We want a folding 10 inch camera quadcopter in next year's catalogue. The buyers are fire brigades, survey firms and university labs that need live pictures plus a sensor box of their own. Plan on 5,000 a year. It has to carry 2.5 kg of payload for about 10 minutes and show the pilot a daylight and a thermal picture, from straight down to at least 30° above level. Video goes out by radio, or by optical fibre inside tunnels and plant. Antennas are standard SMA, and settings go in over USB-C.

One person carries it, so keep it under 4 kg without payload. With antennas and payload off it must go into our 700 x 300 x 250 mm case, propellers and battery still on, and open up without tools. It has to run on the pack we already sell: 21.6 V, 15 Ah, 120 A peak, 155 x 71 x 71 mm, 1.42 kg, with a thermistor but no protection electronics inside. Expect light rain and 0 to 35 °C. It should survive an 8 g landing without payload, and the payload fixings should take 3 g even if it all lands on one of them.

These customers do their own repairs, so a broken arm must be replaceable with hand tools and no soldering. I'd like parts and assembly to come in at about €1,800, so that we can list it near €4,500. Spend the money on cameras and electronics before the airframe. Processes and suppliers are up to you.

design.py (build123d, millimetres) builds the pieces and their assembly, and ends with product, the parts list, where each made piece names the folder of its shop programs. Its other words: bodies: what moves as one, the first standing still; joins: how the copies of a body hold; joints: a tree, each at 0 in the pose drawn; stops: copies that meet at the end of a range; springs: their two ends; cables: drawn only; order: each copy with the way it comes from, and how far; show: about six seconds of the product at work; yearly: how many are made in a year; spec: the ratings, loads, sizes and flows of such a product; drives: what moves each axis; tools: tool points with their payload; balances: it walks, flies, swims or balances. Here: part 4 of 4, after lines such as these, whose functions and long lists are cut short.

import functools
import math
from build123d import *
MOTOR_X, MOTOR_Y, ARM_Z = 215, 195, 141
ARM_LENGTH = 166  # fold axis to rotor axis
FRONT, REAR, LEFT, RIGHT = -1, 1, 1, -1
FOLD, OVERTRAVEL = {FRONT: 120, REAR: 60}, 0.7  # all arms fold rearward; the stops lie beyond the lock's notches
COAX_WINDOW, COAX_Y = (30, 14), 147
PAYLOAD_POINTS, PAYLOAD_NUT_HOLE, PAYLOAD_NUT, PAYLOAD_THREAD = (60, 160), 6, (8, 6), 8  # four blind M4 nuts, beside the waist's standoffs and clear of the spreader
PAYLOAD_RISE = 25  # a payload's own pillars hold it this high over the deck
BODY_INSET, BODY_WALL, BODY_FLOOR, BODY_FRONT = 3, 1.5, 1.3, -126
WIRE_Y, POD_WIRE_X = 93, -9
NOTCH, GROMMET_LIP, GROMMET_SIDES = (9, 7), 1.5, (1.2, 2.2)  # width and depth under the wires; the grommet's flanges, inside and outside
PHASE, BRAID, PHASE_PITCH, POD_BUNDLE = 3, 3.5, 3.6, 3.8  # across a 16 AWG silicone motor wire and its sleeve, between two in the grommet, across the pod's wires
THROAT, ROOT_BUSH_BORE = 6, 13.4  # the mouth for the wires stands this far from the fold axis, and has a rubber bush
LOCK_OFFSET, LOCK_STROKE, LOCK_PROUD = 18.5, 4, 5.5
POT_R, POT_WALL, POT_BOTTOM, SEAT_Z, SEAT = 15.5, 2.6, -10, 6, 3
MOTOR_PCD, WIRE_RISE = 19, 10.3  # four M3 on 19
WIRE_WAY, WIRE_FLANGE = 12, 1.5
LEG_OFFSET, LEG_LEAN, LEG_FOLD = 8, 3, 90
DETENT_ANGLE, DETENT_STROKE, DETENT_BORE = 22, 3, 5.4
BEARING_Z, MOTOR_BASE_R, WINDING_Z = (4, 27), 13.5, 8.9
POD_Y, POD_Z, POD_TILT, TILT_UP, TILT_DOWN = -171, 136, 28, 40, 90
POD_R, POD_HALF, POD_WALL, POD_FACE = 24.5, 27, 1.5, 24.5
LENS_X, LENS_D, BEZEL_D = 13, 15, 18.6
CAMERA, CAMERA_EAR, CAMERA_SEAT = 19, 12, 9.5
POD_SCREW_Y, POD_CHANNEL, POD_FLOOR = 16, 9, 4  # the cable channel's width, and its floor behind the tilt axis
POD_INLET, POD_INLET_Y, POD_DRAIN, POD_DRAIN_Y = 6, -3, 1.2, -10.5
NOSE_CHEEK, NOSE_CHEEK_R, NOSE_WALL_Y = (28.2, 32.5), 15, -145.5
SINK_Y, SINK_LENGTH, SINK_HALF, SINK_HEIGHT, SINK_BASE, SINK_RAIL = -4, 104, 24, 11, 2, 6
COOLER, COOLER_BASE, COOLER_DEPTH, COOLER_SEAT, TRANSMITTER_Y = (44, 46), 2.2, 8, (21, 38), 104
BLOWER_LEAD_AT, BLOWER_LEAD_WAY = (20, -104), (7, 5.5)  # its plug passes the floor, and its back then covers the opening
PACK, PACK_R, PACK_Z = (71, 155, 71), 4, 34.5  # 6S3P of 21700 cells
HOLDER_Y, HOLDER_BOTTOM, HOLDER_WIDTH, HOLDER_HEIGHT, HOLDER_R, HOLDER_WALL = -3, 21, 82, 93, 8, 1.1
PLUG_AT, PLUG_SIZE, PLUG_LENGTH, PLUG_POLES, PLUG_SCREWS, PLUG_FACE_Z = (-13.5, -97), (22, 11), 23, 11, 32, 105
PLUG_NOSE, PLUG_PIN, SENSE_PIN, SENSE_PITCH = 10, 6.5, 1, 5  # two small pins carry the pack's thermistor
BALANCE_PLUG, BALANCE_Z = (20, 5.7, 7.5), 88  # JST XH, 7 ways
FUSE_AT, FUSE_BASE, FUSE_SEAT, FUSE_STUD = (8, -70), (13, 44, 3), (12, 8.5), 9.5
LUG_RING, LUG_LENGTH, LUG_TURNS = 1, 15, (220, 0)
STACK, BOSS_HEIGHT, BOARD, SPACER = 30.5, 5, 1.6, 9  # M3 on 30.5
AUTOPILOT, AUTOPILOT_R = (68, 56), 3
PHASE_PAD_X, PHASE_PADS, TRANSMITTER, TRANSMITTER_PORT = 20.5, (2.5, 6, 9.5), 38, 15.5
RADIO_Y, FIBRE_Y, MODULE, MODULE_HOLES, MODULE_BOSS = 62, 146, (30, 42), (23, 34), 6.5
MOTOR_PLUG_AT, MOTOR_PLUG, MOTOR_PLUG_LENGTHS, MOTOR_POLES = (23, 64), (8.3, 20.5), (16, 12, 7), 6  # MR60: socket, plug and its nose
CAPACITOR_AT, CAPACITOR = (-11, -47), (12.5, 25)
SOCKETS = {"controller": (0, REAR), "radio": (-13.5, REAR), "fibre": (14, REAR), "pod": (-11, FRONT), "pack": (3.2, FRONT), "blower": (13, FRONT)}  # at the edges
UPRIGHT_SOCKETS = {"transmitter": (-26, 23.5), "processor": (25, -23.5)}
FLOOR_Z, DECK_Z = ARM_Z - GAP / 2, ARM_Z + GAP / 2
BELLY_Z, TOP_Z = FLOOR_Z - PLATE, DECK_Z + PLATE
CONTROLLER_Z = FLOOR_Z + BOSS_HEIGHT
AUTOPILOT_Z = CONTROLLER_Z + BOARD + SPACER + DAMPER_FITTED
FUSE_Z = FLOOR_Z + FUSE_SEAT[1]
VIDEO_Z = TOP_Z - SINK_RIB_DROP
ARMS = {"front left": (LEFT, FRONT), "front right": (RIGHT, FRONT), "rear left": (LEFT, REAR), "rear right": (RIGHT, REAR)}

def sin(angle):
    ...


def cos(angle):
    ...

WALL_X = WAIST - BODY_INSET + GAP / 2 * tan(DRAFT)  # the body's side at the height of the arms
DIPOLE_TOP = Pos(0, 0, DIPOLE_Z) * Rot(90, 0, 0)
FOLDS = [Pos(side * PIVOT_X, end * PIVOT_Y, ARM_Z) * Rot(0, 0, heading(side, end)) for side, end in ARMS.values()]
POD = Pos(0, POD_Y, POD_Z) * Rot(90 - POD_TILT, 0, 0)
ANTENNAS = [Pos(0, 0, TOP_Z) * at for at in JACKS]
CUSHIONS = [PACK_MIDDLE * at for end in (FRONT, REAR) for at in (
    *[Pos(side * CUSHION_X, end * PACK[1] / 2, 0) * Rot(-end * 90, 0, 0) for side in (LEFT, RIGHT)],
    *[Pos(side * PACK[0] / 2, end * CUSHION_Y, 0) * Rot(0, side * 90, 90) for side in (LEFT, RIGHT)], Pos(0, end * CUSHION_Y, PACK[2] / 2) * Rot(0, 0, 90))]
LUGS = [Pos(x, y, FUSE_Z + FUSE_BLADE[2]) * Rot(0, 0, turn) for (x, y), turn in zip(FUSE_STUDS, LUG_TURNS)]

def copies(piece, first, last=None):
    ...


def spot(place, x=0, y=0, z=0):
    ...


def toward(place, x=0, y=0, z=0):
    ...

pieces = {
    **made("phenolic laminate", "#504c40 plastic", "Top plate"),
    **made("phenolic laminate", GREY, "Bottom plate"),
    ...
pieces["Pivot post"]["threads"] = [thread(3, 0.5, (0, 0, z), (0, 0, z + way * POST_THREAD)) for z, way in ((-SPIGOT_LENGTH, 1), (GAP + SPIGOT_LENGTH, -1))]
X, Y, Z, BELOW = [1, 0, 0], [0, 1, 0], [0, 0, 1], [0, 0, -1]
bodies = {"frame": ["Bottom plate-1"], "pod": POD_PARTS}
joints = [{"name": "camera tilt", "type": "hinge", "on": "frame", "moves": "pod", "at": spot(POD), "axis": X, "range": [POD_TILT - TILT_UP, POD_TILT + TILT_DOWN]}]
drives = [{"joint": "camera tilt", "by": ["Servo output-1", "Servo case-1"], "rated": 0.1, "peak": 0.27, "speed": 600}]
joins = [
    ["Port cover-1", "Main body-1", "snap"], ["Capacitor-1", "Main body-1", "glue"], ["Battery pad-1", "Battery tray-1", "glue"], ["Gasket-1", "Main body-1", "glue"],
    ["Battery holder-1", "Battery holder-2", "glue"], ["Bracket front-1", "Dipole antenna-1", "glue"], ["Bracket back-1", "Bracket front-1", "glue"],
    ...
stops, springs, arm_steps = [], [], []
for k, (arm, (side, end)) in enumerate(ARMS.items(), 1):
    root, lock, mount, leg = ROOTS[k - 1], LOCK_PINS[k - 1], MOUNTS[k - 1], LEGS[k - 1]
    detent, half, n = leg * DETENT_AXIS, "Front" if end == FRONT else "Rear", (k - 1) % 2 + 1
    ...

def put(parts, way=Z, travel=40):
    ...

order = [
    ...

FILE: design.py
    put(copies("Rear button screw", 1, 2), travel=15),
    {"group": "dipole", "steps": [
        {"put": ["Dipole antenna-1"]}, put("Bracket front-1", toward(ANTENNAS[2] * DIPOLE_TOP, z=1), 10), put("Bracket back-1", toward(ANTENNAS[2] * DIPOLE_TOP, z=-1), 10)]},
    *[put(antenna, toward(at, z=1), 15) for antenna, at in zip(("Whip antenna-1", "Video antenna-1", "@dipole"), ANTENNAS)],
    {"group": "battery", "steps": [
        {"put": ["Battery-1", "Balance plug-1"]}, *[put(f"Pack cushion-{k}", toward(at, z=1), 10) for k, at in enumerate(CUSHIONS, 1)],
        put("Battery holder-1", [0, -1, 0], 95), put("Battery holder-2", Y, 95)]},
    put("@battery", BELOW, 15), *[{"put": [f"Strap-{k}", f"Buckle-{k}"], "in_place": "threaded"} for k in (1, 2)], put("Battery plug-1", BELOW, 15),
    put(copies("Anticlockwise propeller", 1, 2) + copies("Clockwise propeller", 1, 2), travel=30), put(copies("Propeller washer", 1, 4), travel=15), put(copies("Propeller nut", 1, 4), travel=15),
]


def each_arm(joint, value, ends=(FRONT, REAR)):
    return {f"{arm} {joint}": value[end] if isinstance(value, dict) else value for arm, (side, end) in ARMS.items() if end in ends}


PARKED = {FRONT: 70, REAR: 90}  # the blades lie so for folding
show = [
    {"move": {**each_arm("detent", DETENT_STROKE), **each_arm("lock", LOCK_STROKE)}, "seconds": 0.2},
    {"move": {**each_arm("leg", LEG_FOLD), **each_arm("rotor", PARKED)}, "seconds": 0.6},
    {"move": each_arm("fold", FOLD, [REAR]), "seconds": 0.5},
    {"move": each_arm("fold", FOLD, [FRONT]), "seconds": 0.8},
    {"move": each_arm("fold", 0, [FRONT]), "seconds": 0.7},
    {"move": each_arm("fold", 0, [REAR]), "seconds": 0.5},
    {"move": {**each_arm("leg", 0), **each_arm("rotor", 0)}, "seconds": 0.5},
    {"move": {**each_arm("detent", 0), **each_arm("lock", 0)}, "seconds": 0.2},
    {"move": {**each_arm("rotor", 900), "camera tilt": POD_TILT - TILT_UP}, "seconds": 0.8, "steady": True},
    {"move": {**each_arm("rotor", 3060), "camera tilt": POD_TILT + TILT_DOWN}, "seconds": 1.2, "steady": True},
    {"move": {**each_arm("rotor", 5040), "camera tilt": 0}, "seconds": 1.1, "steady": True},
]

# Supply rails
#   21.6 V (18 to 25.2), 70 A steady, 120 A peak: pack, 100 A plug (200 A peak), 100 A fuse, two 10 AWG leads, speed controller and its capacitor. Pulling the plug cuts everything.
#     The pack has no protection board: the autopilot reads its voltage and current and holds the sum of the motors to 120 A, and it is charged through its balance plug.
#     Its thermistor reaches the autopilot through the plug's two signal pins (J9): at 60 C the pilot is warned and the sum held to 70 A, and at 70 C the aircraft lands.
#   21.6 V, 1.5 A: controller's harness to the autopilot (J1), and there through three fuses: flight supply, accessory supply and video transmitter (J4).
#   5 V, 0.6 A, flight supply: a converter of its own, or the USB port (J7), which feeds nothing else and has a TVS array on its data lines; radio (J2) and the 3.3 V regulator, 0.3 A in all.
#   3.3 V, 0.2 A: microcontroller, gyroscope and barometer.
#   5 V, 3 A, accessory supply: 1.8 A, 2.6 A with the servo stalled; a resettable fuse each for fibre interface (J3), cameras and servo (J5), video processor (J6) and blower (J8).
#     At 70 C these hold 0.6 of their rating, 1.5 times the load or more: 1.2 A for the processor's 0.8, 0.65 A for the servo's 0.2, and 0.45 A for each of the others' 0.3.
# Drivers and inputs
#   Motors: one channel of the speed controller each, a keyed plug inside the body, and the motor's own three 16 AWG silicone leads (200 C), in braided sleeves at the fold.
#     A motor takes 13 A in the hover, 23 A with the load (19 A in each lead), 52 A in a short burst.
#   No encoder; they brake electrically, and stop when the pilot disarms or the signal on J1 is lost.
#   Blower: runs with the pack plugged in; 0.6 l/s give each cooler 3.2 K/W. In a loaded hover the controller's 10 W raise its cooler by 32 K;
#     the transmitter's 6 W raise the second by 33 K in the air that the first has warmed, and by 21 K on the ground.
#   Heat spreader: the processor's 4 W raise it by 25 K in still air. A payload stands over it on pillars of its own, screwed to the four nuts in the top plate.
#   Tilt servo: a pulse from the autopilot on J5; it has its own potentiometer.
#   Cameras: video on J5, through the board to the processor on J6; its two outputs go back through the board, to the transmitter on J4 and the fibre interface on J3.
#   Coaxial leads join transmitter and radio to the jacks. No two of the autopilot's sockets have the same number of pins.
# Each lead to the deck lies in a loop, so that the deck can be laid beside the frame while it is plugged.
# A harness of several cores is drawn as one cable
LEAD, SIGNAL, CORE, COAX = 5.5, 1.5, 1, 1.8
PAD_Z, SOCKET_Z, MODULE_Z, UNDER_VIDEO = CONTROLLER_Z + BOARD + 0.3, AUTOPILOT_Z + BOARD + 2.2, FLOOR_Z + MODULE_BOSS + BOARD + 2, VIDEO_Z - BOARD - 1.8
WIRE_LOOP = {FRONT: [(49, 102, 90), (49, 116.5, 90), (58, 125.5, 0)], REAR: [(57, 89, 0), (68, 93.5, 45)]}  # x, y and heading along the slack loop, which pays out as the arm folds
WIRE_ENTRY, BRAID_END, WIRE_LOW, WIRE_BEND = 45, 30, -1.1, 9.5  # the angle into the root, where the sleeves end, and the height and radius of the turn up into the motor
DECK_LOOP, DECK_LANES, DECK_LEAD_Z = 30, (32, 21), DECK_Z - 2.5  # how far the processor's lead runs past the middle, its two lanes and its height
AFT, AHEAD = Y, [0, -1, 0]


def cable(d, finish, *stations):
    """A station is a point and a direction, on the frame unless a body comes first."""
    return {"d": d, "finish": finish, "through": [list(station) if len(station) == 3 else ["frame", *station] for station in stations]}


def socket(name, shift=0, rise=0):
    x, end = SOCKETS[name]
    return [x + shift, end * AUTOPILOT[1] / 2, SOCKET_Z + rise], [0, end, 0]


def phase_wires(k, arm, n):
    """From its pad to the socket. From the plug through the grommet, in a sleeved loop ahead of lock and pivot, through the root's bush,
    along the tube, in which the three turn from above each other to side by side, and up to the winding."""
    (side, end), at, body = ARMS[arm], FOLDS[k], f"{arm} arm"
    ahead, along, rise, beside = -side, toward(at, x=1), ARM_LENGTH - WIRE_RISE, (n - 1) * (PHASE + 0.05)
    (x, y), pole, above, lane = MOTOR_PLUG_AT, ARM_Z + (n - 1) * MOTOR_POLES, (n - 1) * PHASE_PITCH, 15.5 - 3.2 * n
    pad_x, pad_y, pad_z = PHASE_PAD_X - 1.8, PHASE_PADS[n], PAD_Z + PHASE / 2
    tail = [(pad_x, pad_y, pad_z, 0), *[(pad_x + lane, v, pad_z, 90) for v in (pad_y + lane, 27 - 3 * n)], (x, y - MOTOR_PLUG_LENGTHS[0], pole, 90)]
    lead = [(x, y + MOTOR_PLUG_LENGTHS[1], pole, 90), (WALL_X - BODY_WALL - GROMMET_SIDES[0], WIRE_Y, ARM_Z + above, 0)]
    loop = [(u, v, ARM_Z + above, angle) for u, v, angle in [(WALL_X + GROMMET_SIDES[1], WIRE_Y, 0), *WIRE_LOOP[end]]]
    tail, lead, loop = ([([side * u, end * v, z], [side * cos(angle), end * sin(angle), 0]) for u, v, z, angle in run] for run in (tail, lead, loop))
    loop += [(body, spot(at, THROAT - WIRE_FLANGE, ahead * 3.3, above), toward(at, cos(WIRE_ENTRY), -ahead * sin(WIRE_ENTRY))), *[(body, spot(at, u, 0, above), along) for u in (THROAT + 8, BRAID_END)]]
    tube = [(body, spot(at, ARM_LENGTH / 2, above * cos(45), above * sin(45)), along), *[(body, spot(at, u, beside, WIRE_LOW), along) for u in (rise - 30, rise - WIRE_BEND)],
            *[(body, spot(at, rise, beside, z), Z) for z in (WIRE_LOW + WIRE_BEND, SEAT_Z + WINDING_Z)]]
    return [cable(PHASE, "black rubber", *tail), cable(PHASE, "black rubber", *lead, *loop, *tube), cable(BRAID, "#2a2a2c fabric", *loop)]


def pod_wire(d, colour, across, up, *inside):
    """Between the battery leads, through the nose grommet, and in a slack bow along the pod's channel to its grommet."""
    run = [(PLUG_AT[0], PLUG_AT[1] + 22, ARM_Z + 1), (PLUG_AT[0], PLUG_AT[1] - 5, ARM_Z),
           (POD_WIRE_X, BODY_FRONT + 3, ARM_Z), (POD_WIRE_X, BODY_FRONT - 3, ARM_Z), (POD_WIRE_X, NOSE_WALL_Y, ARM_Z + 1)]
    inlet = [((POD_WIRE_X + across, POD_INLET_Y + up, z), (0, 0, 1)) for z in (-POD_FLOOR - 1, POD_WALL + 1 - POD_FLOOR)]
    return cable(d, colour, socket("pod", across, up), *[([x + across, y, z + up], AHEAD) for x, y, z in run],
                 *[("pod", spot(POD, *point), toward(POD, *way)) for point, way in (*inlet, *inside)])


def upright(name):
    """Out of an upright socket, and over toward the rear."""
    (x, y), z = UPRIGHT_SOCKETS[name], SOCKET_Z + 2
    return ([x, y, z], Z), ([x, y + DECK_LEAD_Z - z, DECK_LEAD_Z], AFT)


def processor_lead():
    """Along the wall, back beside the processor, and round into it."""
    (outer, inner), z, front = DECK_LANES, DECK_LEAD_Z, SINK_Y - 18
    return cable(SIGNAL, "grey plastic", *upright("processor"), ([outer, 0, z], AFT), ([outer, DECK_LOOP, z], AFT), ([(outer + inner) / 2, DECK_LOOP + (outer - inner) / 2, z], [-1, 0, 0]),
                 ([inner, DECK_LOOP, z], AHEAD), ([inner, front, z], AHEAD), ([inner / 2, front - inner / 2, z], [-1, 0, 0]), ([0, front, UNDER_VIDEO], AFT))


def coax(k, turn, end):
    """From its jack forward under the deck, and back to its connector."""
    jack, x, high, low = ANTENNAS[k], 10 * (k - 1), UNDER_VIDEO + 1, UNDER_VIDEO - 12
    return cable(COAX, "#a5703c plastic", (spot(jack, z=-9), toward(jack, z=-1)), (spot(jack, z=-20), toward(jack, z=-1)), ([x / 2, COAX_Y - 14, DECK_Z - 7], AHEAD),
                 ([x, TRANSMITTER_Y, high], AHEAD), ([x, turn, high], AHEAD), ([x, turn - (high - low) / 2, (high + low) / 2], BELOW), ([x, turn, low], AFT), (end, AFT))


cables = [wire for k, arm in enumerate(ARMS) for n in range(3) for wire in phase_wires(k, arm, n)]
for side, colour, start in ((LEFT, "#c0202c rubber", ([11, HOLDER_Y - PACK[1] / 2, 43], [-0.5, -0.75, 0.45])), (RIGHT, "black rubber", ([-11, HOLDER_Y - PACK[1] / 2, 44], [-0.25, -0.8, 0.55]))):
    pole, y, cup = PLUG_AT[0] + side * PLUG_POLES / 2, PLUG_AT[1], FLOOR_Z + MODULE_BOSS + 2.5
    pad, barrels = ([side * PLUG_POLES / 2, -20, PAD_Z + LEAD / 2], AFT), [spot(at, 0, LUG_LENGTH, 3) for at in LUGS]
    loop = [([pole + across, y - ahead, cup + 3], way) for across, ahead, way in ((0, 8.8, AHEAD), (14.5, 23.3, X), (29, 8.8, AFT))]
    fused = [[([pole, y, cup + LEAD / 2], AHEAD), *loop, (barrels[0], toward(LUGS[0], y=-1))], [(barrels[1], AFT), pad]]
    direct = [[([pole, y, cup], Z), ([pole + 8, y + 14, DECK_Z - 5], [0.5, 0.85, 0]), ([-1.5, CAPACITOR_AT[1] + 9, PAD_Z + 5], [0, 0.95, -0.3]), pad]]
    cables += [cable(LEAD, colour, start, ([pole, y, PLUG_FACE_Z - PLUG_LENGTH], Z)), *[cable(LEAD, colour, *stations) for stations in (fused if side == LEFT else direct)],
               cable(1, colour, ([CAPACITOR_AT[0] - side * 2.5, CAPACITOR_AT[1] + CAPACITOR[1] / 2, PAD_Z + 1.6], AFT), ([CAPACITOR_AT[0] - side * 2.5, -21.5, PAD_Z + 0.5], AFT))]
pack_front, pack_rear, sense = HOLDER_Y - PACK[1] / 2, HOLDER_Y + PACK[1] / 2, (PLUG_AT[0], PLUG_AT[1] + SENSE_PITCH / 2)
controller_bend = (SOCKET_Z - PAD_Z - 1) / 2
cables += [
    cable(SIGNAL, "white plastic", ([0, pack_rear, BALANCE_Z - 30], [0, 0.6, 0.8]), ([0, pack_rear + BALANCE_PLUG[1] / 2, BALANCE_Z], Z)),
    cable(SIGNAL, "black rubber", ([-14, pack_front, 49], [-0.3, -0.7, 0.65]), ([-18.5, -91, 65], [0, -0.3, 0.95]),  # the thermistor's pair, behind the black lead
          ([*sense, PLUG_FACE_Z - PLUG_LENGTH + 3], Z)),
    cable(SIGNAL, "grey plastic", ([*sense, FLOOR_Z + MODULE_BOSS + 2.5], AFT), ([-7, FUSE_AT[1] - 6, ARM_Z - 2], [0.5, 0.85, 0]), ([SOCKETS["pack"][0], -44, SOCKET_Z], AFT), (socket("pack")[0], AFT)),
    cable(SIGNAL, "grey plastic", socket("controller"), ([0, AUTOPILOT[1] / 2 + controller_bend, SOCKET_Z - controller_bend], BELOW),
          ([0, AUTOPILOT[1] / 2, PAD_Z + 1], AHEAD), ([0, 23, PAD_Z + 1], AHEAD)),
    cable(SIGNAL, "grey plastic", socket("radio"), ([0, RADIO_Y - 18.5, MODULE_Z + 2], BELOW)),
    cable(SIGNAL, "grey plastic", socket("fibre"), ([15, RADIO_Y + 25, SOCKET_Z], AFT), ([0, FIBRE_Y - MODULE[1] / 2, MODULE_Z], AFT)),
    cable(SIGNAL, "grey plastic", socket("blower"), ([16.7, FUSE_AT[1], FUSE_Z + 4], AHEAD), ([BLOWER_LEAD_AT[0], BLOWER_LEAD_AT[1] + 8, FLOOR_Z + 8], AHEAD), ([*BLOWER_LEAD_AT, FLOOR_Z], BELOW)),
    cable(SIGNAL, "grey plastic", *upright("transmitter"), *[([-TRANSMITTER_PORT, y, SOCKET_Z], AFT) for y in (RADIO_Y - 10, TRANSMITTER_Y - 10)],
          ([-TRANSMITTER_PORT, TRANSMITTER_Y, CONTROLLER_Z + BOARD + 4], BELOW)),
    processor_lead(),
    pod_wire(SIGNAL, "black rubber", -0.8, -0.6, ((2 - LENS_X, POD_INLET_Y, CAMERA_SEAT - 2), (0, 0, 1))),
    pod_wire(SIGNAL, "black rubber", 0.8, -0.6, ((LENS_X - 8, -7.5, CAMERA_SEAT - 2), (0.9, -0.2, 0.4))),
    *[pod_wire(CORE, f"{colour} rubber", 1.05 * (n - 1), 0.8, ((n - 5, 5 - n, 4), (0.7, 0.7, 0)), ((5.5, 11.4 - 1.2 * n, 2), (1, 0, 0))) for n, colour in enumerate(("black", "#c0202c", "#d8841c"))],
    *[coax(k, RADIO_Y - 4, [5 * (k - 1), RADIO_Y + 18, MODULE_Z + 1 + COAX / 2]) for k in (0, 2)],
    coax(1, RADIO_Y + 4, [0, TRANSMITTER_Y - TRANSMITTER_PORT, CONTROLLER_Z + BOARD + 3 + COAX / 2]),
]

product = {
    "name": "Folding 10 inch camera quadcopter",
    "yearly": 5000,
    "pieces": pieces,
    "bodies": bodies,
    "joins": joins,
    "joints": joints,
    "stops": stops,
    "springs": springs,
    "drives": drives,
    "tools": [{"on": "Top plate-1", "at": [0, 0, TOP_Z + PAYLOAD_RISE], "payload_kg": 2.5}],
    "balances": True,
    "cables": cables,
    "order": order,
    "show": show,
    "spec": {"grams": 3200, "volts": 21.6,
             "loads": [{"on": "Motor mount-1", "newtons": 30, "way": Z}, {"on": "Battery tray-1", "newtons": 120, "way": BELOW},  # full thrust; the pack in a landing of 8 g
                       {"on": "Top plate-1", "newtons": 75, "way": BELOW, "at": [PAYLOAD_POINTS[0] / 2, -PAYLOAD_POINTS[1] / 2, TOP_Z]}]},  # the payload at 3 g, all on one pillar
}
